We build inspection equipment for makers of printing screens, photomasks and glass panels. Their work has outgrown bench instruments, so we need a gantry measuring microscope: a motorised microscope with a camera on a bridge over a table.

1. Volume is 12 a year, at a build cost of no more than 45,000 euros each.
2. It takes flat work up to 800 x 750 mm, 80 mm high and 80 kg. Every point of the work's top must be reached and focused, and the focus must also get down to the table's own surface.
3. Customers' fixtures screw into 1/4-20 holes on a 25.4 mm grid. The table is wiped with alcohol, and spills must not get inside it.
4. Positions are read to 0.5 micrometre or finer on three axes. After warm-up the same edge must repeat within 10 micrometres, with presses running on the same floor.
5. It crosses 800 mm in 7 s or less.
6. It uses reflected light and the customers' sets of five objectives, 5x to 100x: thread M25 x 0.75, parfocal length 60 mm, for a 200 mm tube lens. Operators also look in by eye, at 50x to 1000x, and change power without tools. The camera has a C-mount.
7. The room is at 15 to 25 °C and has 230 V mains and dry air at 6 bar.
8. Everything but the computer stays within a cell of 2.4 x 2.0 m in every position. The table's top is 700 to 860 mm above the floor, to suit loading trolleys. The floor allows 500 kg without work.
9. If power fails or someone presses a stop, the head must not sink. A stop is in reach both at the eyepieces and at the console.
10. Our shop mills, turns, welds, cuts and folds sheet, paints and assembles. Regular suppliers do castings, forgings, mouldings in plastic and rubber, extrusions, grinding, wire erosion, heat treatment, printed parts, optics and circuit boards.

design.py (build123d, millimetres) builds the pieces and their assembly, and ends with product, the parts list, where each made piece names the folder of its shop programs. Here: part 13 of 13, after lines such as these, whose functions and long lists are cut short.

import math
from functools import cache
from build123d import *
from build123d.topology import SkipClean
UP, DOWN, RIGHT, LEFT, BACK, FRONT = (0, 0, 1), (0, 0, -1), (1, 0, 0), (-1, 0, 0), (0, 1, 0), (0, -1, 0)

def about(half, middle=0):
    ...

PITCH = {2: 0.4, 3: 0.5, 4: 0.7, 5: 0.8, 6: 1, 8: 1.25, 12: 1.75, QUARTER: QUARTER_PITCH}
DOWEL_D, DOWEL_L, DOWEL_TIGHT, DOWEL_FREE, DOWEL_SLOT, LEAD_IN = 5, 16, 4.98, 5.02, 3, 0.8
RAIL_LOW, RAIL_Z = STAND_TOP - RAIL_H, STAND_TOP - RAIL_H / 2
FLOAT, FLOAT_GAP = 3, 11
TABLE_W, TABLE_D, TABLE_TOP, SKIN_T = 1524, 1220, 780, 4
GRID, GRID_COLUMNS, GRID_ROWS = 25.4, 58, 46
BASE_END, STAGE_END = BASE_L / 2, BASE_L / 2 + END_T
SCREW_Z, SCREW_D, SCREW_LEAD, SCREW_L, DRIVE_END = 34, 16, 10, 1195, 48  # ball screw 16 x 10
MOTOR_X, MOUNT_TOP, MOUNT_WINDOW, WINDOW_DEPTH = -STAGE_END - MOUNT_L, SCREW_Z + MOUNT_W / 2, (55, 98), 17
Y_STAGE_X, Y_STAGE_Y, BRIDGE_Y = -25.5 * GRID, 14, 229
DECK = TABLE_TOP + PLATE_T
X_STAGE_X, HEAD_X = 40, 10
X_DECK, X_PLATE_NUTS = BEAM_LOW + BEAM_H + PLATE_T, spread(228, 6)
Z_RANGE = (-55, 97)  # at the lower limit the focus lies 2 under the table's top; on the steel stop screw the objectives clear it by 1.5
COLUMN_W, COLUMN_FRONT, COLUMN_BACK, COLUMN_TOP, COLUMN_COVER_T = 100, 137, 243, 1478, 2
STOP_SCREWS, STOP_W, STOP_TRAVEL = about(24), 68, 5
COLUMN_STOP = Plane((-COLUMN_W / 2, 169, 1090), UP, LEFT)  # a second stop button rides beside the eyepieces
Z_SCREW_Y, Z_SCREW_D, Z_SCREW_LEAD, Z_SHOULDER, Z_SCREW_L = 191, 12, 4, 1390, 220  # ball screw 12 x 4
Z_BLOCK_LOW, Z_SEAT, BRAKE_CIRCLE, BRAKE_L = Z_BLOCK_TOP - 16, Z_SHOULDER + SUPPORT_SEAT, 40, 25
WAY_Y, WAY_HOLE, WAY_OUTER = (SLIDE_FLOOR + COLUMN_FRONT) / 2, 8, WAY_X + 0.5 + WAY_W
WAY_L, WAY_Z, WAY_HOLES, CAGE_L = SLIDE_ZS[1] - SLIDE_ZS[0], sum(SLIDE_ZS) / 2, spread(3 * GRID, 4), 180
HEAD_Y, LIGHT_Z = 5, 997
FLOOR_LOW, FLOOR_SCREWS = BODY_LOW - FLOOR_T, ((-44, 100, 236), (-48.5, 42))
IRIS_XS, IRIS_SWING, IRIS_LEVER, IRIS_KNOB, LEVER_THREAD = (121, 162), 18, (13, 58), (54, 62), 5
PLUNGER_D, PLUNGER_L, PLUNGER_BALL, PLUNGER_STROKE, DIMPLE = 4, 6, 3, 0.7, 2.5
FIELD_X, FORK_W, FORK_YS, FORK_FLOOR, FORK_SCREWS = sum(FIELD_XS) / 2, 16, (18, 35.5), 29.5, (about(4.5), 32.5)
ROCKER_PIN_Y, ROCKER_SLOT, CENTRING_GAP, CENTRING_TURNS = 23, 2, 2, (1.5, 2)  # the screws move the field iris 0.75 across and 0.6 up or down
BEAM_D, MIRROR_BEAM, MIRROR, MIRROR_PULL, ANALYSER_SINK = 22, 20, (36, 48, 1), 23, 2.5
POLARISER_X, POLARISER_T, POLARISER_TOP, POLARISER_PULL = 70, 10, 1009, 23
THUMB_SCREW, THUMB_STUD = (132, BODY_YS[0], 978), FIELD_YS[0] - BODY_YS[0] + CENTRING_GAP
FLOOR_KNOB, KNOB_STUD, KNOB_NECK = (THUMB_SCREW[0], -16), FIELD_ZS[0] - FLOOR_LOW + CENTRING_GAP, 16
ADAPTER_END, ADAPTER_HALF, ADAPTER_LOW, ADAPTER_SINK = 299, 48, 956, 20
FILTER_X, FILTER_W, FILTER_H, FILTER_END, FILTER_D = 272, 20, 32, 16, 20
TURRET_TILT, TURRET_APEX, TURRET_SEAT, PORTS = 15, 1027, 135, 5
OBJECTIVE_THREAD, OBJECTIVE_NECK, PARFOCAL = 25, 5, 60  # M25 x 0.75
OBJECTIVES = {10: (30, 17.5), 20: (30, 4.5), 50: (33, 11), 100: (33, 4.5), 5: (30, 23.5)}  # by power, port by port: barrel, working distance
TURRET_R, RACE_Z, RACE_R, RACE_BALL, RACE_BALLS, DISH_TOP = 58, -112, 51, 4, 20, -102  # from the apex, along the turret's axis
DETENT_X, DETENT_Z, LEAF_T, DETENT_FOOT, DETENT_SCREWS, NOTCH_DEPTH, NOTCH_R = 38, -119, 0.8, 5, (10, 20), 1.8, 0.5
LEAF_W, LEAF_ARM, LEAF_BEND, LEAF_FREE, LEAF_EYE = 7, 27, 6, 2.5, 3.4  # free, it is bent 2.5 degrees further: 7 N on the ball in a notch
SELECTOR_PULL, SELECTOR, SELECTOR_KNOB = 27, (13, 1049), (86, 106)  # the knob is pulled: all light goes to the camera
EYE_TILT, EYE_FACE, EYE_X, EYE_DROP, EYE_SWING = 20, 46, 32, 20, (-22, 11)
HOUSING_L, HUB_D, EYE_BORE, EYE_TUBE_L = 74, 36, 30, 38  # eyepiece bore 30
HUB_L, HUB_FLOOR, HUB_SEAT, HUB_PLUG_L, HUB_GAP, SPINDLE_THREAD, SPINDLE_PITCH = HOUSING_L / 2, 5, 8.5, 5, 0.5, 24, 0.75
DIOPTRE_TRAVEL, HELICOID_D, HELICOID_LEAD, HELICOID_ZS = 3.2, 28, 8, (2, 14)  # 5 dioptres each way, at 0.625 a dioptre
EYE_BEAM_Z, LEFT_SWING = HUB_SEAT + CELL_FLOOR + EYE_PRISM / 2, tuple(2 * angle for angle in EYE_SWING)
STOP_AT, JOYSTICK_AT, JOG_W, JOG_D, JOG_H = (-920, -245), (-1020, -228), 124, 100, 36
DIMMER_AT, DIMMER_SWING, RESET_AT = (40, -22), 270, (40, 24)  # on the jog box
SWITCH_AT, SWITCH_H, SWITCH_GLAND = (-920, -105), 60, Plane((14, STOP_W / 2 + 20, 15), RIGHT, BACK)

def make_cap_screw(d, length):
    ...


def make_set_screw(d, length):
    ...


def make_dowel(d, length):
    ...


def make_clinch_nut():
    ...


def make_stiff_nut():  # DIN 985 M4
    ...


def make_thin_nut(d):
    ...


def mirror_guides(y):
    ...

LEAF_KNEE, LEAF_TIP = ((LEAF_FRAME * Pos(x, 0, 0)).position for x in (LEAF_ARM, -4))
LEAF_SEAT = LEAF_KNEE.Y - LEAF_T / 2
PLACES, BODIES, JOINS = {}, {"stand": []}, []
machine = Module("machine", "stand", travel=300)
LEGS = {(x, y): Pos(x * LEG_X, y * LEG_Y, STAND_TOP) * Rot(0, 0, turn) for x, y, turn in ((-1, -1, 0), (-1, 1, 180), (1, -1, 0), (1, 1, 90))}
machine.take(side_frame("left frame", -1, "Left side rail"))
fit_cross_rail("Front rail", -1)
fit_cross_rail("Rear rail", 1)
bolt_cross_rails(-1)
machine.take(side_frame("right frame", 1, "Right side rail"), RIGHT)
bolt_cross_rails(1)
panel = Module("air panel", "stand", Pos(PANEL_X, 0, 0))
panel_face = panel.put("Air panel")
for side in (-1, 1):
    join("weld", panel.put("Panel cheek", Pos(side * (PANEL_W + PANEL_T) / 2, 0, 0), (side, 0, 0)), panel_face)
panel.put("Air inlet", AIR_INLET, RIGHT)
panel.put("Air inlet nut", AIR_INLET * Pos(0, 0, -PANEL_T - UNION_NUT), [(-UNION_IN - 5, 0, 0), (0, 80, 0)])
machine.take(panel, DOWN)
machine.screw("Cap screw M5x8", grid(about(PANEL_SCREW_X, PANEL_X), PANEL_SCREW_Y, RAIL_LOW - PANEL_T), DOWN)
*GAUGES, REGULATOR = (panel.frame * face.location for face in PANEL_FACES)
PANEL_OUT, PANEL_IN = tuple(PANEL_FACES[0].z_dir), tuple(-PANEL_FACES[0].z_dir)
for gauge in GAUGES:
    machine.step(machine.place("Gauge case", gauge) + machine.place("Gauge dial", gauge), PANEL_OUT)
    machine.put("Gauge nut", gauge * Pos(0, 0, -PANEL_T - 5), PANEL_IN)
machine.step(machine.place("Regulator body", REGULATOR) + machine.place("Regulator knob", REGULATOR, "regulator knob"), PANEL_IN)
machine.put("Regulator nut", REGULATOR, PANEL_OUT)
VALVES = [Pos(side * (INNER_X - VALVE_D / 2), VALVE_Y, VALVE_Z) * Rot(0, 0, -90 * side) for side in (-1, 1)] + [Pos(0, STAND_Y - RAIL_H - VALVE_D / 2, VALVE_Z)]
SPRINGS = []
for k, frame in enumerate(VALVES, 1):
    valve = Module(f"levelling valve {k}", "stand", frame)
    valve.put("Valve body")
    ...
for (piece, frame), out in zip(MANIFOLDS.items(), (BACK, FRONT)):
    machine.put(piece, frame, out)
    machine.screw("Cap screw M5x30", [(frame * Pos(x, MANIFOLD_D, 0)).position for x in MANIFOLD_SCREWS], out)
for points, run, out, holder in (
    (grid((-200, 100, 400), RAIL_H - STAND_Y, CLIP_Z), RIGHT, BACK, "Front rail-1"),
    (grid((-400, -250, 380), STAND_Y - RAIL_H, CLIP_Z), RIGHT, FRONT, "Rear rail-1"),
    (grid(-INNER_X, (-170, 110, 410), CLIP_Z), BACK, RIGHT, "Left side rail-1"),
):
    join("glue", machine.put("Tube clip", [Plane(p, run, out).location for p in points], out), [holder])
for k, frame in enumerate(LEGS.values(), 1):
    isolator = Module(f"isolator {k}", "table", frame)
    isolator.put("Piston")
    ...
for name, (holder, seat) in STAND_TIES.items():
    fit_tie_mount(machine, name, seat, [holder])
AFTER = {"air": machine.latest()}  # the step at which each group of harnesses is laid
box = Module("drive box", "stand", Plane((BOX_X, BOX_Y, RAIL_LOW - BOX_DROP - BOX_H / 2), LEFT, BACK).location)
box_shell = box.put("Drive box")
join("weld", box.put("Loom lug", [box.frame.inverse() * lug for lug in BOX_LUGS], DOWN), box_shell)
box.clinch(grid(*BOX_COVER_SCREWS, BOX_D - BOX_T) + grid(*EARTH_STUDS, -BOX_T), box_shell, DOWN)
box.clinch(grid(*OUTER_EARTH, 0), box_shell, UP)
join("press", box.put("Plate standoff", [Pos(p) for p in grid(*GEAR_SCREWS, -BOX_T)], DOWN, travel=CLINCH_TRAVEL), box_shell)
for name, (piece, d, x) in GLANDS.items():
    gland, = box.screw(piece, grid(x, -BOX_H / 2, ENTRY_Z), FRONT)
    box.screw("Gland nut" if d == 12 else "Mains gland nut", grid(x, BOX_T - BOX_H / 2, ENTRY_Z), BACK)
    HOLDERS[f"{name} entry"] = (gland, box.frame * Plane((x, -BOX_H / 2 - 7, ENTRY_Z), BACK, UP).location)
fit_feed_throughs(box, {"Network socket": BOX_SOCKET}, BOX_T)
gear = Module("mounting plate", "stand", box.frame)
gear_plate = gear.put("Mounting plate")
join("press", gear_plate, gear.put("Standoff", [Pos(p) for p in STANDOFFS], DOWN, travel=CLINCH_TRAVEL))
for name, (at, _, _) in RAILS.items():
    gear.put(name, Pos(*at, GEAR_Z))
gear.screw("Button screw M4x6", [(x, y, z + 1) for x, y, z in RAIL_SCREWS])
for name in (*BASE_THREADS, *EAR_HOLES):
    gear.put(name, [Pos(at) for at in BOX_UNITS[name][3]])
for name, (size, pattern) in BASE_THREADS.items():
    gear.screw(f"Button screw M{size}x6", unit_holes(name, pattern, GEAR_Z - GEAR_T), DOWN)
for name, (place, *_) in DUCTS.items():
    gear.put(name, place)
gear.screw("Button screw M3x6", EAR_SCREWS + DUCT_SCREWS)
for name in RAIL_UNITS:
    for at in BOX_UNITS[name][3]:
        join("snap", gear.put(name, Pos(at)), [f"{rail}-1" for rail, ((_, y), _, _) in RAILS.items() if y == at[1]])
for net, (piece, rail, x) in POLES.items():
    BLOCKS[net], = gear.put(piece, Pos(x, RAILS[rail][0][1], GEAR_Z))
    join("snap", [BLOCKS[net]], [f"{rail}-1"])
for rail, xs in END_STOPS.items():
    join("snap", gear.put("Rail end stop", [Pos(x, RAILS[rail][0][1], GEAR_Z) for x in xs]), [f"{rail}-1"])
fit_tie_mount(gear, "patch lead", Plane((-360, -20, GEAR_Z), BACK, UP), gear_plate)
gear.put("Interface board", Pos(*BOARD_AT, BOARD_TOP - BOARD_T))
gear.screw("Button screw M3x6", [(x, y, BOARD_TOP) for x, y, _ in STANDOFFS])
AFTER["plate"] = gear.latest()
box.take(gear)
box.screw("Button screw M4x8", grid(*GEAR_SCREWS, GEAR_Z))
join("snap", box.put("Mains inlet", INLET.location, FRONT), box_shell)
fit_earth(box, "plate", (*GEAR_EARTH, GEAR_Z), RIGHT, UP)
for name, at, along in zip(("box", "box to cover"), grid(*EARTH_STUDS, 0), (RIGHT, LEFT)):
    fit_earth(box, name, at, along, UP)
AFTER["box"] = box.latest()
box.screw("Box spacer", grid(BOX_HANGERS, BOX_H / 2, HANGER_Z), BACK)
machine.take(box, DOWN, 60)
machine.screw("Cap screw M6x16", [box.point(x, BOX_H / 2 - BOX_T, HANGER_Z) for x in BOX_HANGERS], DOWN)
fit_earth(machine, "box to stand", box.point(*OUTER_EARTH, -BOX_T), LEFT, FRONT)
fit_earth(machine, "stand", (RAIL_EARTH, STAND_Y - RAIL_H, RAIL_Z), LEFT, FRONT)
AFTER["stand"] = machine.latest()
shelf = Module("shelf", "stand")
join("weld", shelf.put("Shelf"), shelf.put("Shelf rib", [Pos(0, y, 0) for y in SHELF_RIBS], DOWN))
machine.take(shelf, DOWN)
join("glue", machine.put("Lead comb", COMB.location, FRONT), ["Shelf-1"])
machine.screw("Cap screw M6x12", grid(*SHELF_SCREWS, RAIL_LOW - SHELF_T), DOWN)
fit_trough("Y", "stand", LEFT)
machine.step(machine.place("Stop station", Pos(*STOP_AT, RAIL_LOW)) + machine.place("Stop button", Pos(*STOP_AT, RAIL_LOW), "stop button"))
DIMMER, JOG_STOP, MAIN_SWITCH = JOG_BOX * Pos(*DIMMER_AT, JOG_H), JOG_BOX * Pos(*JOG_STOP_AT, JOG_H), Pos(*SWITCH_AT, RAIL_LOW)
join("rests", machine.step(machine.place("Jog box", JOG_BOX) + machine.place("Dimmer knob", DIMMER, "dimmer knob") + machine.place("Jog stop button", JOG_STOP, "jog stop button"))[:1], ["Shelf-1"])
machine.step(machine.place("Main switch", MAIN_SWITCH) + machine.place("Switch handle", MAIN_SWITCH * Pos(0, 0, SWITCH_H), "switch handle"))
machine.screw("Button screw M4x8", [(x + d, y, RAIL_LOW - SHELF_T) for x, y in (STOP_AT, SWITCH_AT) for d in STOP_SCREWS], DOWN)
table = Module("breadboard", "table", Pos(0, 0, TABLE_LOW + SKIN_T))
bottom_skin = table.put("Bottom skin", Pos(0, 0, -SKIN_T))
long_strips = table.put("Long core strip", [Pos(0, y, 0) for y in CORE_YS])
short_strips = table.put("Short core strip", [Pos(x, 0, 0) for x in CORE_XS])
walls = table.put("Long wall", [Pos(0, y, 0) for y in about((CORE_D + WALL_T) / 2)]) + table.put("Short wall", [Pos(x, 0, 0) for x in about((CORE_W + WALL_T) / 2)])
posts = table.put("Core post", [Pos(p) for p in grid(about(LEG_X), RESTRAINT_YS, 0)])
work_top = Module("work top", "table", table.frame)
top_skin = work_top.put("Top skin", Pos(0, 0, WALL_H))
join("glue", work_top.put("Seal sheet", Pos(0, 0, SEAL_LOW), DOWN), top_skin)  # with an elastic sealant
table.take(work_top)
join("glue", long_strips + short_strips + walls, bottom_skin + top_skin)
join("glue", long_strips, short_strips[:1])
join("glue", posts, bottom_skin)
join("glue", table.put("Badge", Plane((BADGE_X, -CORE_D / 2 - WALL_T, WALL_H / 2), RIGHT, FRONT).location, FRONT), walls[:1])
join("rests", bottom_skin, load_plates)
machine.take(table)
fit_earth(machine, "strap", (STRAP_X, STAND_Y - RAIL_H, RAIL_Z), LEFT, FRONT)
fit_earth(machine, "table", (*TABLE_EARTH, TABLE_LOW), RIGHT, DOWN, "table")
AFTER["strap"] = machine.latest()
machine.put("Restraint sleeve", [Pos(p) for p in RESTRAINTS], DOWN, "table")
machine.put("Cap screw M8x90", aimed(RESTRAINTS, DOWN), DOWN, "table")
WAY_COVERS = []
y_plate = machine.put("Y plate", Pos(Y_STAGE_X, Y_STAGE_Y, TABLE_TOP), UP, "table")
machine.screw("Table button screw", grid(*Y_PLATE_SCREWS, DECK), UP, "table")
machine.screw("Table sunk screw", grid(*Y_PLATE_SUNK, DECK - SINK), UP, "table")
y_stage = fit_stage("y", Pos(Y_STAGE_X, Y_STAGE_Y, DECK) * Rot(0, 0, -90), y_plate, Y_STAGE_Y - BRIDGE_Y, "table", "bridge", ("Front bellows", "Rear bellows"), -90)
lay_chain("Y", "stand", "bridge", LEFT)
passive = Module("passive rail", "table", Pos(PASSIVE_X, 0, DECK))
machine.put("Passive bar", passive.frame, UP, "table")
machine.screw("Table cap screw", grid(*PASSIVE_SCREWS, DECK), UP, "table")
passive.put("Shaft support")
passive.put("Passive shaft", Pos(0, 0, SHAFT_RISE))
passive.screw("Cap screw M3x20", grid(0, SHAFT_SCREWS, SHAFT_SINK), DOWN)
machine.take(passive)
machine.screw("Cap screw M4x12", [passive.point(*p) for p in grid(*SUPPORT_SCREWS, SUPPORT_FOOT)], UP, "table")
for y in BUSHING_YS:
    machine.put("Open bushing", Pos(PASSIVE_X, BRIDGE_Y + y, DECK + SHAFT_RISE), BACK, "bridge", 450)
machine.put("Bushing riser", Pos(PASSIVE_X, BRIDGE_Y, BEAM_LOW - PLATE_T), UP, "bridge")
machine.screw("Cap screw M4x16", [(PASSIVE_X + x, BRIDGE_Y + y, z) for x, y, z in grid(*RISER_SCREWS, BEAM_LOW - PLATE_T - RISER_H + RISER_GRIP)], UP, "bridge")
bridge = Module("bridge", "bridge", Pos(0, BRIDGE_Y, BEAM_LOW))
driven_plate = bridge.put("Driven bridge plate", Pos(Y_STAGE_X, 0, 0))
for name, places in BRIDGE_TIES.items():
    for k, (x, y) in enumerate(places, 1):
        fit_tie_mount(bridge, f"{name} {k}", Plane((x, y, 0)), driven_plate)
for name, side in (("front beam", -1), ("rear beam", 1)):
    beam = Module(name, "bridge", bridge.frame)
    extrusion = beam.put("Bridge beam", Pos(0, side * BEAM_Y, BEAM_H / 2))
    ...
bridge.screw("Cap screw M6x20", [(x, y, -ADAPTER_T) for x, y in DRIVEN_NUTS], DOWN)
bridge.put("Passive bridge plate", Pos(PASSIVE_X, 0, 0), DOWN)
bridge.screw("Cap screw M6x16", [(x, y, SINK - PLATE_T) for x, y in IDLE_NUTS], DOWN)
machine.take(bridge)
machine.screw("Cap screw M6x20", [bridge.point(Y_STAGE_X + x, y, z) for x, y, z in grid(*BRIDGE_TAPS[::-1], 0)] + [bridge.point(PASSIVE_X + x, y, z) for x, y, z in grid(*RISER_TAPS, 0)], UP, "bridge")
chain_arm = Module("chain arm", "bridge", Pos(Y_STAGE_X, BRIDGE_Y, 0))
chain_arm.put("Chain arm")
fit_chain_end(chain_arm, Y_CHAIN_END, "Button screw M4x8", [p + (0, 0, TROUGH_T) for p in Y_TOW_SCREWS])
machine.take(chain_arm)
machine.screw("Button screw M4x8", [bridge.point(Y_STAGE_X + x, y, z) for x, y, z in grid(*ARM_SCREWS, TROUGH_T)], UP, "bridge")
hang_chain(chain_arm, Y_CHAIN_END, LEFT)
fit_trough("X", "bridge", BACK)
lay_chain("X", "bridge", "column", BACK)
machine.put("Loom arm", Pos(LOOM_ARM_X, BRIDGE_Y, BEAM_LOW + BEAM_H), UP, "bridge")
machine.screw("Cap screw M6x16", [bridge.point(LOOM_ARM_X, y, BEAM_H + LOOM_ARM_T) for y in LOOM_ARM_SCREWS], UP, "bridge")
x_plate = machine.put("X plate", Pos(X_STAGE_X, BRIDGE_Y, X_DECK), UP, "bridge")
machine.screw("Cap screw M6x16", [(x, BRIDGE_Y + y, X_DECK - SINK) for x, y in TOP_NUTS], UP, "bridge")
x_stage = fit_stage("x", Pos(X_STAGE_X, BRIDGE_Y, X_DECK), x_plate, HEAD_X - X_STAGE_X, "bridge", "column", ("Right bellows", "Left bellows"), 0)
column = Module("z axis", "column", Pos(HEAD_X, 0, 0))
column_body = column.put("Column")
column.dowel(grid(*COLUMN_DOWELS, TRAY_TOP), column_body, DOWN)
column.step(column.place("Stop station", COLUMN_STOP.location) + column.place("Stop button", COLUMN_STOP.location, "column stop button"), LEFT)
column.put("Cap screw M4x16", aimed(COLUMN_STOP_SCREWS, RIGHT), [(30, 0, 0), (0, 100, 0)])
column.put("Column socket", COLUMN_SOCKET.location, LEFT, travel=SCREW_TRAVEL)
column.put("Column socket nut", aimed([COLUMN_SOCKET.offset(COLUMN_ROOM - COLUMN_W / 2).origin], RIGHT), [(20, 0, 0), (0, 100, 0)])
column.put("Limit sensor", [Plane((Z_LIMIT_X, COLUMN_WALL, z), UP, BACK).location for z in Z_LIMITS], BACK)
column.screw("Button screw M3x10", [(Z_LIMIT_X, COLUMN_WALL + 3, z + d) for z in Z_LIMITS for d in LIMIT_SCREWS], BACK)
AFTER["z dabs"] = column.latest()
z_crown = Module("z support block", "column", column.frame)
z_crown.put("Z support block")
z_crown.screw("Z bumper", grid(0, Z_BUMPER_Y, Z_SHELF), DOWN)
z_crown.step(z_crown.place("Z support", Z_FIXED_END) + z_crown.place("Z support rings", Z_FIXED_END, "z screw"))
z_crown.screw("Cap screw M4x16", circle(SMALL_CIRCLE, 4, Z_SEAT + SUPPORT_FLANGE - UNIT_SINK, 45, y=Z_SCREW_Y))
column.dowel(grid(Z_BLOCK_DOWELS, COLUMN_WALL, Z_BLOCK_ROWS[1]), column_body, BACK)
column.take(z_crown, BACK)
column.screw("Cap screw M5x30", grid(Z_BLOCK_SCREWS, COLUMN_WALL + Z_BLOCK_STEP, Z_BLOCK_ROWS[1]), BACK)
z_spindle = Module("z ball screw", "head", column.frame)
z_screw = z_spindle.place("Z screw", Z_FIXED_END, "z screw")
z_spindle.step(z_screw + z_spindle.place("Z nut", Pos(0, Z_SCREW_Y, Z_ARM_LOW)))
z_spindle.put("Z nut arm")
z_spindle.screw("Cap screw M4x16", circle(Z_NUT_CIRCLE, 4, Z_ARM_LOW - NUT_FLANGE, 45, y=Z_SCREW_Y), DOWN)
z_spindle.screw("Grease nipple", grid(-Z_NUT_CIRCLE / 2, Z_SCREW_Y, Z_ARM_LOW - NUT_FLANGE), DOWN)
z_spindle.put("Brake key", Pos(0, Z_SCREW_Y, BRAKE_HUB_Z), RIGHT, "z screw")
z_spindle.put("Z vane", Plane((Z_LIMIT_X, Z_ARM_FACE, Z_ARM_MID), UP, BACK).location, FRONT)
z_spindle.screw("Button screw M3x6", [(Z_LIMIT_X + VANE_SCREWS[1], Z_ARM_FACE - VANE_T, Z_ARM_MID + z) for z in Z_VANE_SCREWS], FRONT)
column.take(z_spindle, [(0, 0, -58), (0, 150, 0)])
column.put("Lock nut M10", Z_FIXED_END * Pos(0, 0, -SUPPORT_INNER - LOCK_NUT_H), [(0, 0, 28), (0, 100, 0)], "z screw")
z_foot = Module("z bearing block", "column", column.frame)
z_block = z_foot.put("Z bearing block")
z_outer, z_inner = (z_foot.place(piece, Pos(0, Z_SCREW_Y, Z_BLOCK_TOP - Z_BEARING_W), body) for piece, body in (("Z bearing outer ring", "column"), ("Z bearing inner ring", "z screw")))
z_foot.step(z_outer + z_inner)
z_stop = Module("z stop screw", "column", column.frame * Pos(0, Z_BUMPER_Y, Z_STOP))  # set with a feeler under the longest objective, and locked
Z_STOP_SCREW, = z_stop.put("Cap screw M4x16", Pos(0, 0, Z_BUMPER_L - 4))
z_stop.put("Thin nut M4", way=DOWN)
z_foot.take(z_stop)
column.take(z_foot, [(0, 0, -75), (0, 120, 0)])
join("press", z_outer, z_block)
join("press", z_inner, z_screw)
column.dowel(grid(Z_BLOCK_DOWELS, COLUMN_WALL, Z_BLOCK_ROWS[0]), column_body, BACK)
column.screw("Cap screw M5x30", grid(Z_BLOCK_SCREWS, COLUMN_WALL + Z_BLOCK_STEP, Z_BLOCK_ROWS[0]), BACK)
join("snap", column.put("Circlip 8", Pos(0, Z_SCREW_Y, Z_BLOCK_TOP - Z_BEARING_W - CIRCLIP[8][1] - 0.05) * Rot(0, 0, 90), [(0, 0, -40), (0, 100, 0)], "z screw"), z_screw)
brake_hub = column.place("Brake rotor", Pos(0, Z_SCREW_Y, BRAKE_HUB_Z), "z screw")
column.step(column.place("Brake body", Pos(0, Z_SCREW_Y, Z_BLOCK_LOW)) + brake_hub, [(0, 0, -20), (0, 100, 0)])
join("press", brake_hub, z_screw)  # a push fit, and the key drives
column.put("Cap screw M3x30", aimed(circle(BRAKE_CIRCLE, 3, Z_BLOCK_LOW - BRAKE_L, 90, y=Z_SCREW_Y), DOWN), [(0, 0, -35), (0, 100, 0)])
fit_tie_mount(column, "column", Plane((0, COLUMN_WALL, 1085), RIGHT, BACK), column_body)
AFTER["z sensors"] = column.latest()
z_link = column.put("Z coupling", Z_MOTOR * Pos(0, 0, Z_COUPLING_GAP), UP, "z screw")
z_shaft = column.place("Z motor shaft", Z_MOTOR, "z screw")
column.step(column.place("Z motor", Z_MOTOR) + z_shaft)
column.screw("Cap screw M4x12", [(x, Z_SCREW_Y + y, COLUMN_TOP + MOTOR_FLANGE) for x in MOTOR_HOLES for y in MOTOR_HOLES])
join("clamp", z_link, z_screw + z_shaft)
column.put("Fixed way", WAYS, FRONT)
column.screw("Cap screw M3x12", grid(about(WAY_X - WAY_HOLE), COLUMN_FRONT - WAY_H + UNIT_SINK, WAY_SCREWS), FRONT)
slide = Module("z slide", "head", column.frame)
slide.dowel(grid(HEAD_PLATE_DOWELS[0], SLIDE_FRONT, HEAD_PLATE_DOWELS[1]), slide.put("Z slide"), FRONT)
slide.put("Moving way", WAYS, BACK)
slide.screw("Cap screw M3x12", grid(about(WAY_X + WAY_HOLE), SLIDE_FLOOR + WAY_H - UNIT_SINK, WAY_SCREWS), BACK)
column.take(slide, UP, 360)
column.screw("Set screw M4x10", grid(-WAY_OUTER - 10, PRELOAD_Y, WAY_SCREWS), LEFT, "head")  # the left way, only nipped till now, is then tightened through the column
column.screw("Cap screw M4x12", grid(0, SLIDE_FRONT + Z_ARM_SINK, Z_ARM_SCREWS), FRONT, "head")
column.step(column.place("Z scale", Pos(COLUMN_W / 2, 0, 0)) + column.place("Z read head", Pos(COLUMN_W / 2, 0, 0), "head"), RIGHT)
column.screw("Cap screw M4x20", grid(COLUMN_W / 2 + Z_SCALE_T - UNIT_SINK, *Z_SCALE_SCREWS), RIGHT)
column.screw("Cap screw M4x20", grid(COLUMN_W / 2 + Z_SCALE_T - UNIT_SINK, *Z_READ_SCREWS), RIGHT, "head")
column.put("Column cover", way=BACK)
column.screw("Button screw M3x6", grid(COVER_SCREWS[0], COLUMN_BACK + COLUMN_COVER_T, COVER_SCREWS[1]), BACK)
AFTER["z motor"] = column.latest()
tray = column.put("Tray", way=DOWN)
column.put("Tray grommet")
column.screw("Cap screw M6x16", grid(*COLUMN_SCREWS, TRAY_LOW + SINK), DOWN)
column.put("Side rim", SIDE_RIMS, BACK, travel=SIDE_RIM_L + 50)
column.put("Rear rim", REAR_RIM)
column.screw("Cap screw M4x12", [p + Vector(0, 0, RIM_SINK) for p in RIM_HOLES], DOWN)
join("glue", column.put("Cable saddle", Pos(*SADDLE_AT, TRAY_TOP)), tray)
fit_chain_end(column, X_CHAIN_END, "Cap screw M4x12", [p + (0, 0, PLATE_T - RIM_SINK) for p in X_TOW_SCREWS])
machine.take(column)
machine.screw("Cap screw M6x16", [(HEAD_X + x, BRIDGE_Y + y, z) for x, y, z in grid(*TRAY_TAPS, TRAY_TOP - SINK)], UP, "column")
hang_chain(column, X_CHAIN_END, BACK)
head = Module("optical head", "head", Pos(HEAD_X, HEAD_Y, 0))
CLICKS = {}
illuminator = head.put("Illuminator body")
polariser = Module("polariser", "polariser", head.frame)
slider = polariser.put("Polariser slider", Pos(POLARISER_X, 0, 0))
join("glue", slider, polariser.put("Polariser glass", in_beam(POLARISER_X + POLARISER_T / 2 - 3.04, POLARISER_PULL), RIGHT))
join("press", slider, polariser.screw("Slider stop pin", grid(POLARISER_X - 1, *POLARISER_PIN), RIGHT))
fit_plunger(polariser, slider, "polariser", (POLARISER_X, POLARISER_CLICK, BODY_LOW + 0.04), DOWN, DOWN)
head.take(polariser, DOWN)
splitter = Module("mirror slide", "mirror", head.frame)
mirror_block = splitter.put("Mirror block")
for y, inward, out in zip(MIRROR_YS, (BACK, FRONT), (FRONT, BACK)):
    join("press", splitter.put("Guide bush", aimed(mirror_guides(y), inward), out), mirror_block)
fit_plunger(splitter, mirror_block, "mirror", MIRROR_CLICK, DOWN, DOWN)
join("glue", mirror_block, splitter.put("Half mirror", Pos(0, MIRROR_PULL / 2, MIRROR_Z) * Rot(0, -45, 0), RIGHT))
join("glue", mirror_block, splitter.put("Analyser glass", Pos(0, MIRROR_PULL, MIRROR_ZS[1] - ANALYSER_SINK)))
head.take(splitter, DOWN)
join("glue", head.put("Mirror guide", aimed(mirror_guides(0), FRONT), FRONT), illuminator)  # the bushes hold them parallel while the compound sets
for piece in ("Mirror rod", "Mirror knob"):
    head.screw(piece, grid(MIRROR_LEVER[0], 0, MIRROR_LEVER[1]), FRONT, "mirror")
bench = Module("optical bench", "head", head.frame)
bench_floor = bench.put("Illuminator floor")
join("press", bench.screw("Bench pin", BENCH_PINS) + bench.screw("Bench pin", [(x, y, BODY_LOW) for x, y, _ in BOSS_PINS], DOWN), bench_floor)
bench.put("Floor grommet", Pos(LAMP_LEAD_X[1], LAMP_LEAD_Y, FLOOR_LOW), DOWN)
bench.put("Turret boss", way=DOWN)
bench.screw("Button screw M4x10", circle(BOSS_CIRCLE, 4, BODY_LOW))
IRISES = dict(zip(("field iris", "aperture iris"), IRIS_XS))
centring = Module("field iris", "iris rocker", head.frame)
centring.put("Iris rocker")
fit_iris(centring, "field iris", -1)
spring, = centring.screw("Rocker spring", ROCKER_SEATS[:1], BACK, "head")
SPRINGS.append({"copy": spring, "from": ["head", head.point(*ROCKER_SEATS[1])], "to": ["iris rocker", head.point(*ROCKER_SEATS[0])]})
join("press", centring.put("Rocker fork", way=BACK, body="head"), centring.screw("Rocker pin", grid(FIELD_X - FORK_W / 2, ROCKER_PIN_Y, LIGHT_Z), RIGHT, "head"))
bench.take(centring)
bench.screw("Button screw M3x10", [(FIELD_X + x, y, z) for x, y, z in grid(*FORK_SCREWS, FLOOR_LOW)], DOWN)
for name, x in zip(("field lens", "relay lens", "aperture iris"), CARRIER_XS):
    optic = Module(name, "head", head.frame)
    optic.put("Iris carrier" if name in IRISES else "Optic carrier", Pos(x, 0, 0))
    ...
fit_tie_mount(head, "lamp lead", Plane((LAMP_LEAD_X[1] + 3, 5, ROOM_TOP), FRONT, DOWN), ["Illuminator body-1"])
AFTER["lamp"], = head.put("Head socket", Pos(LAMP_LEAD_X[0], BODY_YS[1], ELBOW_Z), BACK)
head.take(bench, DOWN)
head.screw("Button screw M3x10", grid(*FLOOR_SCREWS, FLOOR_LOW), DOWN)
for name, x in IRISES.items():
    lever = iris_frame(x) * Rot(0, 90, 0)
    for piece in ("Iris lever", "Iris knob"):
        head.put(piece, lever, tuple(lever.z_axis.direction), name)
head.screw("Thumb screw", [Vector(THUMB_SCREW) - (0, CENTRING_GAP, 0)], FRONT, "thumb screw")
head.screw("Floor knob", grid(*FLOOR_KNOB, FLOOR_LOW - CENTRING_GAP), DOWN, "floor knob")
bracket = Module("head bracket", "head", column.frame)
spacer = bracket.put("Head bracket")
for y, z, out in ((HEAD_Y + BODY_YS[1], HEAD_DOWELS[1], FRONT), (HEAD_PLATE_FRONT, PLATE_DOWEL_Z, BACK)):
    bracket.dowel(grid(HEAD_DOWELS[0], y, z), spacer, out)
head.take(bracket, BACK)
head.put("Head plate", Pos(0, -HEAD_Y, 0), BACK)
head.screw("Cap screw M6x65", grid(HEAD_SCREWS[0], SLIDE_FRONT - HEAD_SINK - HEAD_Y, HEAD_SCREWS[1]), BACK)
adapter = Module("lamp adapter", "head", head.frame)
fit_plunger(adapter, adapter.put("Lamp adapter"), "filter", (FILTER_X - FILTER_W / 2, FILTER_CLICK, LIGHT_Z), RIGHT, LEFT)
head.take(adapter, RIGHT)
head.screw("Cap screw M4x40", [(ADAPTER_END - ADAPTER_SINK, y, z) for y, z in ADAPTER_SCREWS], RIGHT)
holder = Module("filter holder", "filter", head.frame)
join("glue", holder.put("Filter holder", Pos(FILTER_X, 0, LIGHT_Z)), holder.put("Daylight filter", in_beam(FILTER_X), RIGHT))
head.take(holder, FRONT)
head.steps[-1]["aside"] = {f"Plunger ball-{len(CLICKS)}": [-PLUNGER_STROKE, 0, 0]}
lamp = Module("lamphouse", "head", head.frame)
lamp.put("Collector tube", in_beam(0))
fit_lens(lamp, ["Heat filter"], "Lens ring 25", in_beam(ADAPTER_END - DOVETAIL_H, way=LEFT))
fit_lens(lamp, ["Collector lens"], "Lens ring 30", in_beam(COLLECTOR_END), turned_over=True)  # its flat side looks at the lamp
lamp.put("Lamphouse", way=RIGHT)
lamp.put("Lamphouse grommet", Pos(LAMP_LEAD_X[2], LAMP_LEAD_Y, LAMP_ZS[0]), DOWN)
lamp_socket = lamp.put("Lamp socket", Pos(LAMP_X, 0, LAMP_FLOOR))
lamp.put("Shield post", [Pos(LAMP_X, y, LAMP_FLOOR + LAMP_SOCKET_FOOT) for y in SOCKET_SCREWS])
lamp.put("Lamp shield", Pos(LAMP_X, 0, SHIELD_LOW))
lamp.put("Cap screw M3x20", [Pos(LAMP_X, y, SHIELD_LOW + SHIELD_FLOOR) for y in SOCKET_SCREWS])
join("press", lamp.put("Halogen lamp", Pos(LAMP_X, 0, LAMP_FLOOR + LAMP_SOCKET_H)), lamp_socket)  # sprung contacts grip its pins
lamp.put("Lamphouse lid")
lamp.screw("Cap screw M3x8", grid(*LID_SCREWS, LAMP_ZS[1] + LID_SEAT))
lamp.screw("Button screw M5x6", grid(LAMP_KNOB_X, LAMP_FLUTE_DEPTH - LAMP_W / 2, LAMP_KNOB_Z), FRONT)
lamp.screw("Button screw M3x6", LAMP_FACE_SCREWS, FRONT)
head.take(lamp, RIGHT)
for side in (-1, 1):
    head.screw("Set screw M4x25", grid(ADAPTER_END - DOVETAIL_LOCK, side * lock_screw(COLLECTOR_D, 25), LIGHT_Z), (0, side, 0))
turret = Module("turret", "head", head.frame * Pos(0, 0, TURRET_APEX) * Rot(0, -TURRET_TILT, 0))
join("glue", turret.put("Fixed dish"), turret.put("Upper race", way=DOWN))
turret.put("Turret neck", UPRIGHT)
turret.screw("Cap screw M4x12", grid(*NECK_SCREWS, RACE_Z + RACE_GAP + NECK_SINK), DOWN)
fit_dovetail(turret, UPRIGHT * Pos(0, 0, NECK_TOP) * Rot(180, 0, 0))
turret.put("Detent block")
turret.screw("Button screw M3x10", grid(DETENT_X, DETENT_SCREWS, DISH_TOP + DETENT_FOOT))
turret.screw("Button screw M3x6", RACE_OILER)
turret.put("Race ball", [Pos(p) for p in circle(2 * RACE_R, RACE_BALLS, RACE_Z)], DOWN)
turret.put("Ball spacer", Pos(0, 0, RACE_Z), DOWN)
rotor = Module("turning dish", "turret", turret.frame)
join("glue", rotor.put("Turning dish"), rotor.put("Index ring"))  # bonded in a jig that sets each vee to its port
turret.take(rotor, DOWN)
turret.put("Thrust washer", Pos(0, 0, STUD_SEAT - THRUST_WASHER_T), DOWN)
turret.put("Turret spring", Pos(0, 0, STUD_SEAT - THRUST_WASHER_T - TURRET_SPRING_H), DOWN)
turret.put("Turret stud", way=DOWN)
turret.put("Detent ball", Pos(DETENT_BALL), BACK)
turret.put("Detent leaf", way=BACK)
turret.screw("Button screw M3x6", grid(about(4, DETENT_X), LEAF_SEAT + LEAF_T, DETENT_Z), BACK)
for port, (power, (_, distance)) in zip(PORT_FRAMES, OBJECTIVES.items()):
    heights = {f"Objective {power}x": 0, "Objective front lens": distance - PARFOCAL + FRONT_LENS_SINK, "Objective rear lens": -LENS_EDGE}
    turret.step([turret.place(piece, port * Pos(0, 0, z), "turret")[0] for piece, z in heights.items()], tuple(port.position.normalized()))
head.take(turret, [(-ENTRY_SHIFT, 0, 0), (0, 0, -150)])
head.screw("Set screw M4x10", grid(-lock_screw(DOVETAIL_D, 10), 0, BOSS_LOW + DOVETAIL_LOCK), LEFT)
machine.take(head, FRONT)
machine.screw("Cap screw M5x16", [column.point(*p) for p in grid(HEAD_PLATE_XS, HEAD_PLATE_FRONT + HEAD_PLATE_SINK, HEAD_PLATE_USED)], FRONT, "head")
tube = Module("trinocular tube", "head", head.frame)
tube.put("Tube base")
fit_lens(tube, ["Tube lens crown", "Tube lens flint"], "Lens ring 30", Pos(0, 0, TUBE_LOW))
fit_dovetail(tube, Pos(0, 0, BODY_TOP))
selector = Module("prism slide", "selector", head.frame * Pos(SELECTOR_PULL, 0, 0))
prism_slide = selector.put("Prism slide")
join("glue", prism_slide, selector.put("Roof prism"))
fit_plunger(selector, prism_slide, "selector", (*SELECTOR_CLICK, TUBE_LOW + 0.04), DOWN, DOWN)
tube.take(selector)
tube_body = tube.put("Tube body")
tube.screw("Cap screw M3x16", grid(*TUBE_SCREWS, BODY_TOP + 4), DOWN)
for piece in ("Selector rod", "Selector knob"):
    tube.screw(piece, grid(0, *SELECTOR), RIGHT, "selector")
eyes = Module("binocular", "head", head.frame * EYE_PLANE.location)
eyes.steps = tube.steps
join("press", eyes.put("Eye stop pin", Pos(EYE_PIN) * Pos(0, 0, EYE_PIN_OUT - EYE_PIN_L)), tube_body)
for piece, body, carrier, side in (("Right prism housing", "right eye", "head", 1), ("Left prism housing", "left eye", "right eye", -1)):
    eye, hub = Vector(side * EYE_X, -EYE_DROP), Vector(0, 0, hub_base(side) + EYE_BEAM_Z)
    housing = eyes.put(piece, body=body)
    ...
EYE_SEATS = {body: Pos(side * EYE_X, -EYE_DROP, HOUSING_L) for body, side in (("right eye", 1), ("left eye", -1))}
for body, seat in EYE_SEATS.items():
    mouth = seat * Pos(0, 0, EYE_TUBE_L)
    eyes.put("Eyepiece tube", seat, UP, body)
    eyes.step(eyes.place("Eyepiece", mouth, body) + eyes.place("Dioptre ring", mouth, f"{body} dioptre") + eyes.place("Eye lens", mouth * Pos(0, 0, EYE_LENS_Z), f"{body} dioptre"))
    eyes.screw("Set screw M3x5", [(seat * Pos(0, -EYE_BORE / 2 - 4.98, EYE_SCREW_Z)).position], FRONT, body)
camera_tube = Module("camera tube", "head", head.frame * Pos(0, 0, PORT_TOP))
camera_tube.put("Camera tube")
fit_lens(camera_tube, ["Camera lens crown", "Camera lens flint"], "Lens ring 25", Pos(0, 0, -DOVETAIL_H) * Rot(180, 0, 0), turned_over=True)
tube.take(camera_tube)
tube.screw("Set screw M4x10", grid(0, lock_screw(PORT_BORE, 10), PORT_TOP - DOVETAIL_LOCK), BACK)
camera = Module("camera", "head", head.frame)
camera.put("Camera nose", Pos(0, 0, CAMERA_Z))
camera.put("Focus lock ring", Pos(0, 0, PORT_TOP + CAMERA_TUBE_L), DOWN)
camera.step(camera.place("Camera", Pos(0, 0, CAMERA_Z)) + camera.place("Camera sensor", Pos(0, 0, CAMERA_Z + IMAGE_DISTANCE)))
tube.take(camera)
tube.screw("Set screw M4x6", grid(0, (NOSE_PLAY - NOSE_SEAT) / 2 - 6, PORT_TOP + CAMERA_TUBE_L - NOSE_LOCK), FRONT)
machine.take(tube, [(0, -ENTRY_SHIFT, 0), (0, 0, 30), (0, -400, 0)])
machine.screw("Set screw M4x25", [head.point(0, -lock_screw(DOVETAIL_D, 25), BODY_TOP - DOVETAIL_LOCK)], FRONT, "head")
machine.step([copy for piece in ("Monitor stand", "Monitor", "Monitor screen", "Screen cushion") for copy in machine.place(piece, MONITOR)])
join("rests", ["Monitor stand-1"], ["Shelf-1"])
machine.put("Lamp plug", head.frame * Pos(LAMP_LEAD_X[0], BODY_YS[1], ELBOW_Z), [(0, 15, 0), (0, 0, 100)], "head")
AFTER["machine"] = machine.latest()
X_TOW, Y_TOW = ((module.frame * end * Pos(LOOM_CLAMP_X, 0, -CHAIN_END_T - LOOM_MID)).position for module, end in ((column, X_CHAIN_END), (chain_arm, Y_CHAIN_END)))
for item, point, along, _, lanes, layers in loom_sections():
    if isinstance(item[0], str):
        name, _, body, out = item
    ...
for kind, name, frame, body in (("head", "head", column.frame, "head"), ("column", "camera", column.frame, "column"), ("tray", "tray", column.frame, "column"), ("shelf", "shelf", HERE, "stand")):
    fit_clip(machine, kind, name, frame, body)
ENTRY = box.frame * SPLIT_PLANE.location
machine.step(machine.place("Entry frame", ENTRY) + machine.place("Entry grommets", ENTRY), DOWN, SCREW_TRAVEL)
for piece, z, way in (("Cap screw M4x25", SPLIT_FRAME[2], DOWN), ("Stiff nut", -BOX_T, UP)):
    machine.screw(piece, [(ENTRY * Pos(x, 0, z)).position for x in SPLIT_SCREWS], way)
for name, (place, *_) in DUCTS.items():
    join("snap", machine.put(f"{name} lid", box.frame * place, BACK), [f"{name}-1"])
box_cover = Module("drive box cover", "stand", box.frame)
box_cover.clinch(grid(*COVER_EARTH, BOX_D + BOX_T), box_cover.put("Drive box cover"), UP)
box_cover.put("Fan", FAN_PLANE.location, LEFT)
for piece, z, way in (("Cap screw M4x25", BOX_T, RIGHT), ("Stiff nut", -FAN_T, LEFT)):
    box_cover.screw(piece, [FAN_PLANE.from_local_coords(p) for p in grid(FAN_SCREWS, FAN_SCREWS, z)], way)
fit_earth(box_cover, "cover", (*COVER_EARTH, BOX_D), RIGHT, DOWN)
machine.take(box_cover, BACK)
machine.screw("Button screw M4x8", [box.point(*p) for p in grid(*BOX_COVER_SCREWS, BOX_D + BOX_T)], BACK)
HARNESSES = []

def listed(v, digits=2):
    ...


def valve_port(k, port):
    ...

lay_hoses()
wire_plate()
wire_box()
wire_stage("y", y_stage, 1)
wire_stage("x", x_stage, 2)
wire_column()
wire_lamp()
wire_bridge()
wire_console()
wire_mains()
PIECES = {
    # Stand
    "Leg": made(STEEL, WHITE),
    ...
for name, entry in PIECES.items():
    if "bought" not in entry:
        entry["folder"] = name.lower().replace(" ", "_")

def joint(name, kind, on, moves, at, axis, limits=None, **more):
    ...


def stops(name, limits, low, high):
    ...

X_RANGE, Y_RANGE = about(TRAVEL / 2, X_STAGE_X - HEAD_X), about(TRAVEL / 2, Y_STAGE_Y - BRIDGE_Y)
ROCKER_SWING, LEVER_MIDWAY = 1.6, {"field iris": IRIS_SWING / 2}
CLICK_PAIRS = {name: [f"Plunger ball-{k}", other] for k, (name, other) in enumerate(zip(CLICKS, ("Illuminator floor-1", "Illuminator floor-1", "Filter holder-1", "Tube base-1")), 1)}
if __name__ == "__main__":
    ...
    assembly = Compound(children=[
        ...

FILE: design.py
        *[at * make_cap_screw(4, 40) for at in PLACES["Cap screw M4x40"]],  # Cap screw M4x40
        *[at * make_cap_screw(5, 8) for at in PLACES["Cap screw M5x8"]],  # Cap screw M5x8
        *[at * make_cap_screw(5, 16) for at in PLACES["Cap screw M5x16"]],  # Cap screw M5x16
        *[at * make_cap_screw(5, 20) for at in PLACES["Cap screw M5x20"]],  # Cap screw M5x20
        *[at * make_cap_screw(5, 25) for at in PLACES["Cap screw M5x25"]],  # Cap screw M5x25
        *[at * make_cap_screw(5, 30) for at in PLACES["Cap screw M5x30"]],  # Cap screw M5x30
        *[at * make_cap_screw(6, 12) for at in PLACES["Cap screw M6x12"]],  # Cap screw M6x12
        *[at * make_cap_screw(6, 16) for at in PLACES["Cap screw M6x16"]],  # Cap screw M6x16
        *[at * make_cap_screw(6, 20) for at in PLACES["Cap screw M6x20"]],  # Cap screw M6x20
        *[at * make_cap_screw(6, 65) for at in PLACES["Cap screw M6x65"]],  # Cap screw M6x65
        *[at * make_cap_screw(8, 25) for at in PLACES["Cap screw M8x25"]],  # Cap screw M8x25
        *[at * make_cap_screw(8, 90) for at in PLACES["Cap screw M8x90"]],  # Cap screw M8x90
        *[at * make_set_screw(3, 5) for at in PLACES["Set screw M3x5"]],  # Set screw M3x5
        *[at * make_set_screw(4, 6) for at in PLACES["Set screw M4x6"]],  # Set screw M4x6
        *[at * make_set_screw(4, 10) for at in PLACES["Set screw M4x10"]],  # Set screw M4x10
        *[at * make_set_screw(4, 25) for at in PLACES["Set screw M4x25"]],  # Set screw M4x25
        *[at * make_clinch_nut() for at in PLACES["Clinch nut"]],  # Clinch nut
        *[at * make_stiff_nut() for at in PLACES["Stiff nut"]],  # Stiff nut
        *[at * make_thin_nut(4) for at in PLACES["Thin nut M4"]],  # Thin nut M4
        *[at * make_thin_nut(12) for at in PLACES["Thin nut M12"]],  # Thin nut M12
        *[at * make_dowel(DOWEL_D, DOWEL_L) for at in PLACES["Dowel"]],  # Dowel
    ])

    product = {
        "name": "Gantry measuring microscope",
        "yearly": 12,
        "pieces": PIECES,
        "bodies": BODIES,
        "joins": JOINS,
        "joints": [
            joint("float", "slide", "stand", "table", LEGS[-1, -1].position, UP, about(FLOAT)),  # on its diaphragms the table also tilts and sways
            joint("y axis", "slide", "table", "bridge", (Y_STAGE_X, BRIDGE_Y, DECK + SCREW_Z), BACK, Y_RANGE),
            joint("x axis", "slide", "bridge", "column", (HEAD_X, BRIDGE_Y, X_DECK + SCREW_Z), RIGHT, X_RANGE),
            joint("z axis", "slide", "column", "head", (HEAD_X, WAY_Y, WAY_Z), UP, Z_RANGE),
            joint("y screw", "hinge", "table", "y screw", y_stage.point(-STAGE_END, 0, SCREW_Z), FRONT),
            joint("x screw", "hinge", "bridge", "x screw", x_stage.point(-STAGE_END, 0, SCREW_Z), LEFT),
            joint("z screw", "hinge", "column", "z screw", (HEAD_X, Z_SCREW_Y, Z_SHOULDER), DOWN),
            joint("turret", "hinge", "head", "turret", turret.point(0, 0, RACE_Z), turret.way(UP), holds_by=["Detent ball-1", "Index ring-1"]),
            joint("right eye", "hinge", "head", "right eye", eyes.point(0, 0, HUB_FLOOR / 2), eyes.way(DOWN), EYE_SWING, holds_by=["Friction washer-1", "Hub shim-1"]),
            joint("left eye", "hinge", "right eye", "left eye", eyes.point(0, 0, HUB_L + HUB_FLOOR / 2), eyes.way(UP), LEFT_SWING, holds_by=["Friction washer-2", "Hub shim-2"]),
            *[
                joint(f"{body} dioptre", "screw", body, f"{body} dioptre", eyes.point(*(seat * Pos(0, 0, EYE_TUBE_L + HELICOID_LEAD)).position), eyes.way(UP), about(360 * DIOPTRE_TRAVEL / HELICOID_LEAD), pitch=HELICOID_LEAD, holds_by=[f"Eyepiece-{k}", f"Dioptre ring-{k}"])
                for k, (body, seat) in enumerate(EYE_SEATS.items(), 1)
            ],
            joint("iris rocker", "turn-slide", "head", "iris rocker", head.point(FIELD_X, ROCKER_PIN_Y, LIGHT_Z), BACK, about=list(LEFT), range={"slide": list(about(ROCKER_SLOT / 2)), "turn": list(about(ROCKER_SWING))}),
            joint("thumb screw", "screw", "head", "thumb screw", head.point(*THUMB_SCREW), BACK, about(360 * CENTRING_TURNS[0]), pitch=PITCH[3], after=LEVER_MIDWAY),
            joint("floor knob", "screw", "head", "floor knob", head.point(*FLOOR_KNOB, FLOOR_LOW), UP, about(360 * CENTRING_TURNS[1]), pitch=PITCH[3], after=LEVER_MIDWAY),
            *[joint(name, "hinge", holder, name, head.point(IRISES[name], 0, LIGHT_Z), RIGHT, (0, IRIS_SWING), holds_by=[f"Iris body-{k}", f"Iris ring-{k}"]) for k, (name, holder) in enumerate(zip(IRISES, ("iris rocker", "head")), 1)],
            joint("selector", "slide", "head", "selector", head.point(SELECTOR_PULL, *SELECTOR), RIGHT, (-SELECTOR_PULL, 0), holds_by=CLICK_PAIRS["selector"]),
            joint("polariser", "slide", "head", "polariser", head.point(POLARISER_X, 0, LIGHT_Z), FRONT, (0, POLARISER_PULL), holds_by=CLICK_PAIRS["polariser"]),
            joint("mirror", "slide", "head", "mirror", head.point(*mirror_guides(0)[1]), FRONT, (0, MIRROR_PULL), holds_by=CLICK_PAIRS["mirror"]),
            joint("filter", "slide", "head", "filter", head.point(FILTER_X, 0, LIGHT_Z), FRONT, (0, ADAPTER_HALF + FILTER_END), comes_out=True, holds_by=CLICK_PAIRS["filter"]),
            *[joint(f"{name} click", "slide", body, f"{name} click", at, way, (-PLUNGER_STROKE, 0)) for name, (body, at, way) in CLICKS.items()],
            joint("regulator", "hinge", "stand", "regulator knob", REGULATOR.position, PANEL_OUT, holds_by=["Regulator body-1", "Regulator knob-1"]),  # it stops after several turns
            joint("stop", "slide", "stand", "stop button", (*STOP_AT, RAIL_LOW), DOWN, (0, STOP_TRAVEL), holds_by=["Stop station-1", "Stop button-1"]),
            joint("column stop", "slide", "column", "column stop button", column.point(*COLUMN_STOP.origin), RIGHT, (0, STOP_TRAVEL), holds_by=["Stop station-2", "Stop button-2"]),
            joint("jog stop", "slide", "stand", "jog stop button", JOG_STOP.position, DOWN, (0, STOP_TRAVEL), holds_by=["Jog box-1", "Jog stop button-1"]),
            joint("main switch", "hinge", "stand", "switch handle", (*SWITCH_AT, RAIL_LOW + SWITCH_H), UP, (0, 90), holds_by=["Main switch-1", "Switch handle-1"]),
            joint("dimmer", "hinge", "stand", "dimmer knob", DIMMER.position, DOWN, (0, DIMMER_SWING), holds_by=["Jog box-1", "Dimmer knob-1"]),
            *[joint(f"valve {k}", "slide", "stand", f"plunger {k}", at.position, UP, about(FLOAT)) for k, at in enumerate(VALVES, 1)],
        ],
        "stops": [
            *stops("float", about(FLOAT), ["Load plate-1", "Clamp ring-1"], ["Stop disc-1", "Chamber lid-1"]),
            *stops("y axis", Y_RANGE, ["Carriage-1", "Bumper-3"], ["Carriage-1", "Bumper-1"]),
            *stops("x axis", X_RANGE, ["Carriage-2", "Bumper-5"], ["Carriage-2", "Bumper-7"]),
            *stops("z axis", Z_RANGE, ["Z nut arm-1", Z_STOP_SCREW], ["Z nut arm-1", "Z bumper-1"]),
            *[stop for k, name in enumerate(IRISES, 1) for stop in stops(name, (0, IRIS_SWING), *[[f"Iris lever-{k}", "Illuminator body-1"]] * 2)],
            *stops("selector", (-SELECTOR_PULL, 0), ["Prism slide-1", "Tube body-1"], ["Prism slide-1", "Tube body-1"]),
            *stops("polariser", (0, POLARISER_PULL), ["Polariser slider-1", "Illuminator body-1"], ["Slider stop pin-1", "Illuminator body-1"]),
            *stops("mirror", (0, MIRROR_PULL), *[["Mirror block-1", "Illuminator body-1"]] * 2),
            *stops("right eye", EYE_SWING, *[["Eye stop pin-1", "Right prism housing-1"]] * 2),
            *stops("left eye", LEFT_SWING, *[["Eye stop pin-2", "Left prism housing-1"]] * 2),
            {"joint": "filter", "at": 0, "between": ["Filter holder-1", "Lamp adapter-1"]},
        ],
        "couples": [
            {"follows": "y screw", "drive": "y axis", "ratio": 360 / SCREW_LEAD, "between": ["Stage screw-1", "Stage nut-1"], "unit": True},
            {"follows": "x screw", "drive": "x axis", "ratio": 360 / SCREW_LEAD, "between": ["Stage screw-2", "Stage nut-2"], "unit": True},
            {"follows": "z screw", "drive": "z axis", "ratio": 360 / Z_SCREW_LEAD, "between": ["Z screw-1", "Z nut-1"], "unit": True},
        ],
        "followers": [
            *[{"joint": f"valve {k}", "between": [f"Valve pad-{k}", "Bottom skin-1"], "toward": 1} for k in (1, 2, 3)],
            *[{"joint": f"{name} click", "between": pair, "toward": 1} for name, pair in CLICK_PAIRS.items()],
            {"joint": "iris rocker.slide", "between": ["Iris rocker-1", "Thumb screw-1"], "toward": -1},
            {"joint": "iris rocker.turn", "between": ["Iris rocker-1", "Floor knob-1"], "toward": -1},
            {"joint": "detent", "between": ["Detent ball-1", "Index ring-1"], "toward": -1},
        ],
        "limbs": [
            {"name": "detent", "of": "Detent leaf-1", "box": [[LEAF_TIP.X - 1, TURRET_R, DETENT_Z - LEAF_W], [LEAF_KNEE.X, LEAF_SEAT + 2, DETENT_Z + LEAF_W]], "at": turret.point(*LEAF_KNEE), "axis": turret.way(DOWN), "range": [0, 3], "with": ["Detent ball-1"]},
        ],
        # Thrust: a third of the holding torque x 2 pi x 0.9 / lead. Float: four pistons of 62 at 5.5 and 7 bar.
        "drives": [
            {"joint": "y axis", "by": ["Stage motor-1", "Stage motor shaft-1"], "rated": 560, "peak": 840, "speed": 150, "brake": False},
            {"joint": "x axis", "by": ["Stage motor-2", "Stage motor shaft-2"], "rated": 560, "peak": 840, "speed": 150, "brake": False},
            {"joint": "z axis", "by": ["Z motor-1", "Z motor shaft-1"], "rated": 560, "peak": 840, "speed": 25, "brake": True},
            {"joint": "float", "by": ["Load chamber-1", "Piston-1"], "rated": 6600, "peak": 8400, "speed": 3, "brake": False},
        ],
        "tools": [
            {"on": "Objective 10x-1", "at": head.point(0, 0, TURRET_APEX - TURRET_SEAT - PARFOCAL + OBJECTIVES[10][1]), "payload_kg": 2},
            {"on": "Top skin-1", "at": [0, 0, TABLE_TOP], "payload_kg": 100},
        ],
        "springs": SPRINGS,
        "slings": WAY_COVERS,  # coated cloth, fast to the stage and to its carriage
        # Each diaphragm's middle is clamped to its piston and rides with it
        "bends": [[f"Diaphragm-{k}", other] for k in (1, 2, 3, 4) for other in (f"Piston-{k}", f"Stop disc-{k}", f"Well seal-{2 * k - 1}")],
        "carries": [{"on": ["Top skin-1"], "newtons": 1000}],
        # Mains, 110 or 230 V, 6 A: fused inlet, four-core lead to the main switch on the shelf and back, circuit breaker, over the terminals to the logic and lamp supplies and the monitor, and through two contactors in series to the motor supply; earth to the box, its plate, its cover, the stand and the table.
        # 48 V 4.4 A: motor supply to three drives, never switched; X, Y and Z motors, 2.8 A a phase, each on its own cable.
        # 24 V 2.5 A: logic supply to the controller, camera, fan, safety relay, contactors' coils and interface board, which feeds the Z brake (0.3 A) and six limit sensors.
        # 5 V 1 A: interface board to three read heads, the Z encoder and the joystick; their signals go on to the controller.
        # 0 to 12 V 8.5 A: lamp supply to the halogen lamp (4.2 A) alone; the knob on the jog box dims it and switches it off.
        # The two NC contacts of the three stop buttons (shelf, column, jog box), in series, hold the safety relay. Two of its contacts hold the contactors; the third enables the drives and lets the brake lift.
        # After a stop it closes only on the jog box's reset key, and only if both contactors have dropped.
        # Air, 5.5 bar: inlet union, filter-regulator, gauges, three levelling valves, four isolators, each behind its restrictor; the rear two share a valve.
        "harnesses": HARNESSES,
        "order": machine.steps,
        "show": [
            {"move": {"z axis": 60}, "seconds": 0.8},
            {"move": {"x axis": -330, "y axis": -480}, "seconds": 1.6},
            {"move": {"z axis": -45}, "seconds": 0.9},
            {"move": {"turret": 360 / PORTS}, "seconds": 0.6},
            {"move": {"x axis": 380}, "seconds": 1.6},
            {"move": {"z axis": 0, "turret": 0}, "seconds": 0.6},
            {"move": {"x axis": 0, "y axis": 0}, "seconds": 1.4},
        ],
        "spec": {
            "grams": 410000,
            "volts": 230,
            "watts": 600,
            "bar": 5.5,
            "flows": [
                {"of": "air", "bar": 5.5, "in": listed(valve_port(k, 1) * Pos(0, 0, -3)), "out": listed(valve_port(k, 0) * Pos(0, 0, -3)), "open": {f"valve {k + 1}": -FLOAT}, "shut": {f"valve {k + 1}": 0}, "bore": 1.2}
                for k in range(3)
            ],
            "range_c": [10, 30],
            "mates": [
                ["Top skin-1", "table holes 1/4-20", [GRID / 2, GRID / 2, TABLE_TOP], UP],
                ["Camera nose-1", "C-mount"],
                ["Turning dish-1", "M25x0.75"],
                ["Motor mount-1", "NEMA 23 mount", y_stage.point(MOTOR_X, 0, SCREW_Z), y_stage.way(LEFT)],
                ["Column-1", "NEMA 23 mount", column.point(0, Z_SCREW_Y, COLUMN_TOP), UP],
                ["Drive end plate-1", "FK 12 mount", y_stage.point(-STAGE_END, 0, SCREW_Z), y_stage.way(LEFT)],
                ["Z support block-1", "FK 10 mount", column.point(0, Z_SCREW_Y, Z_SEAT), UP],
            ],
        },
    }
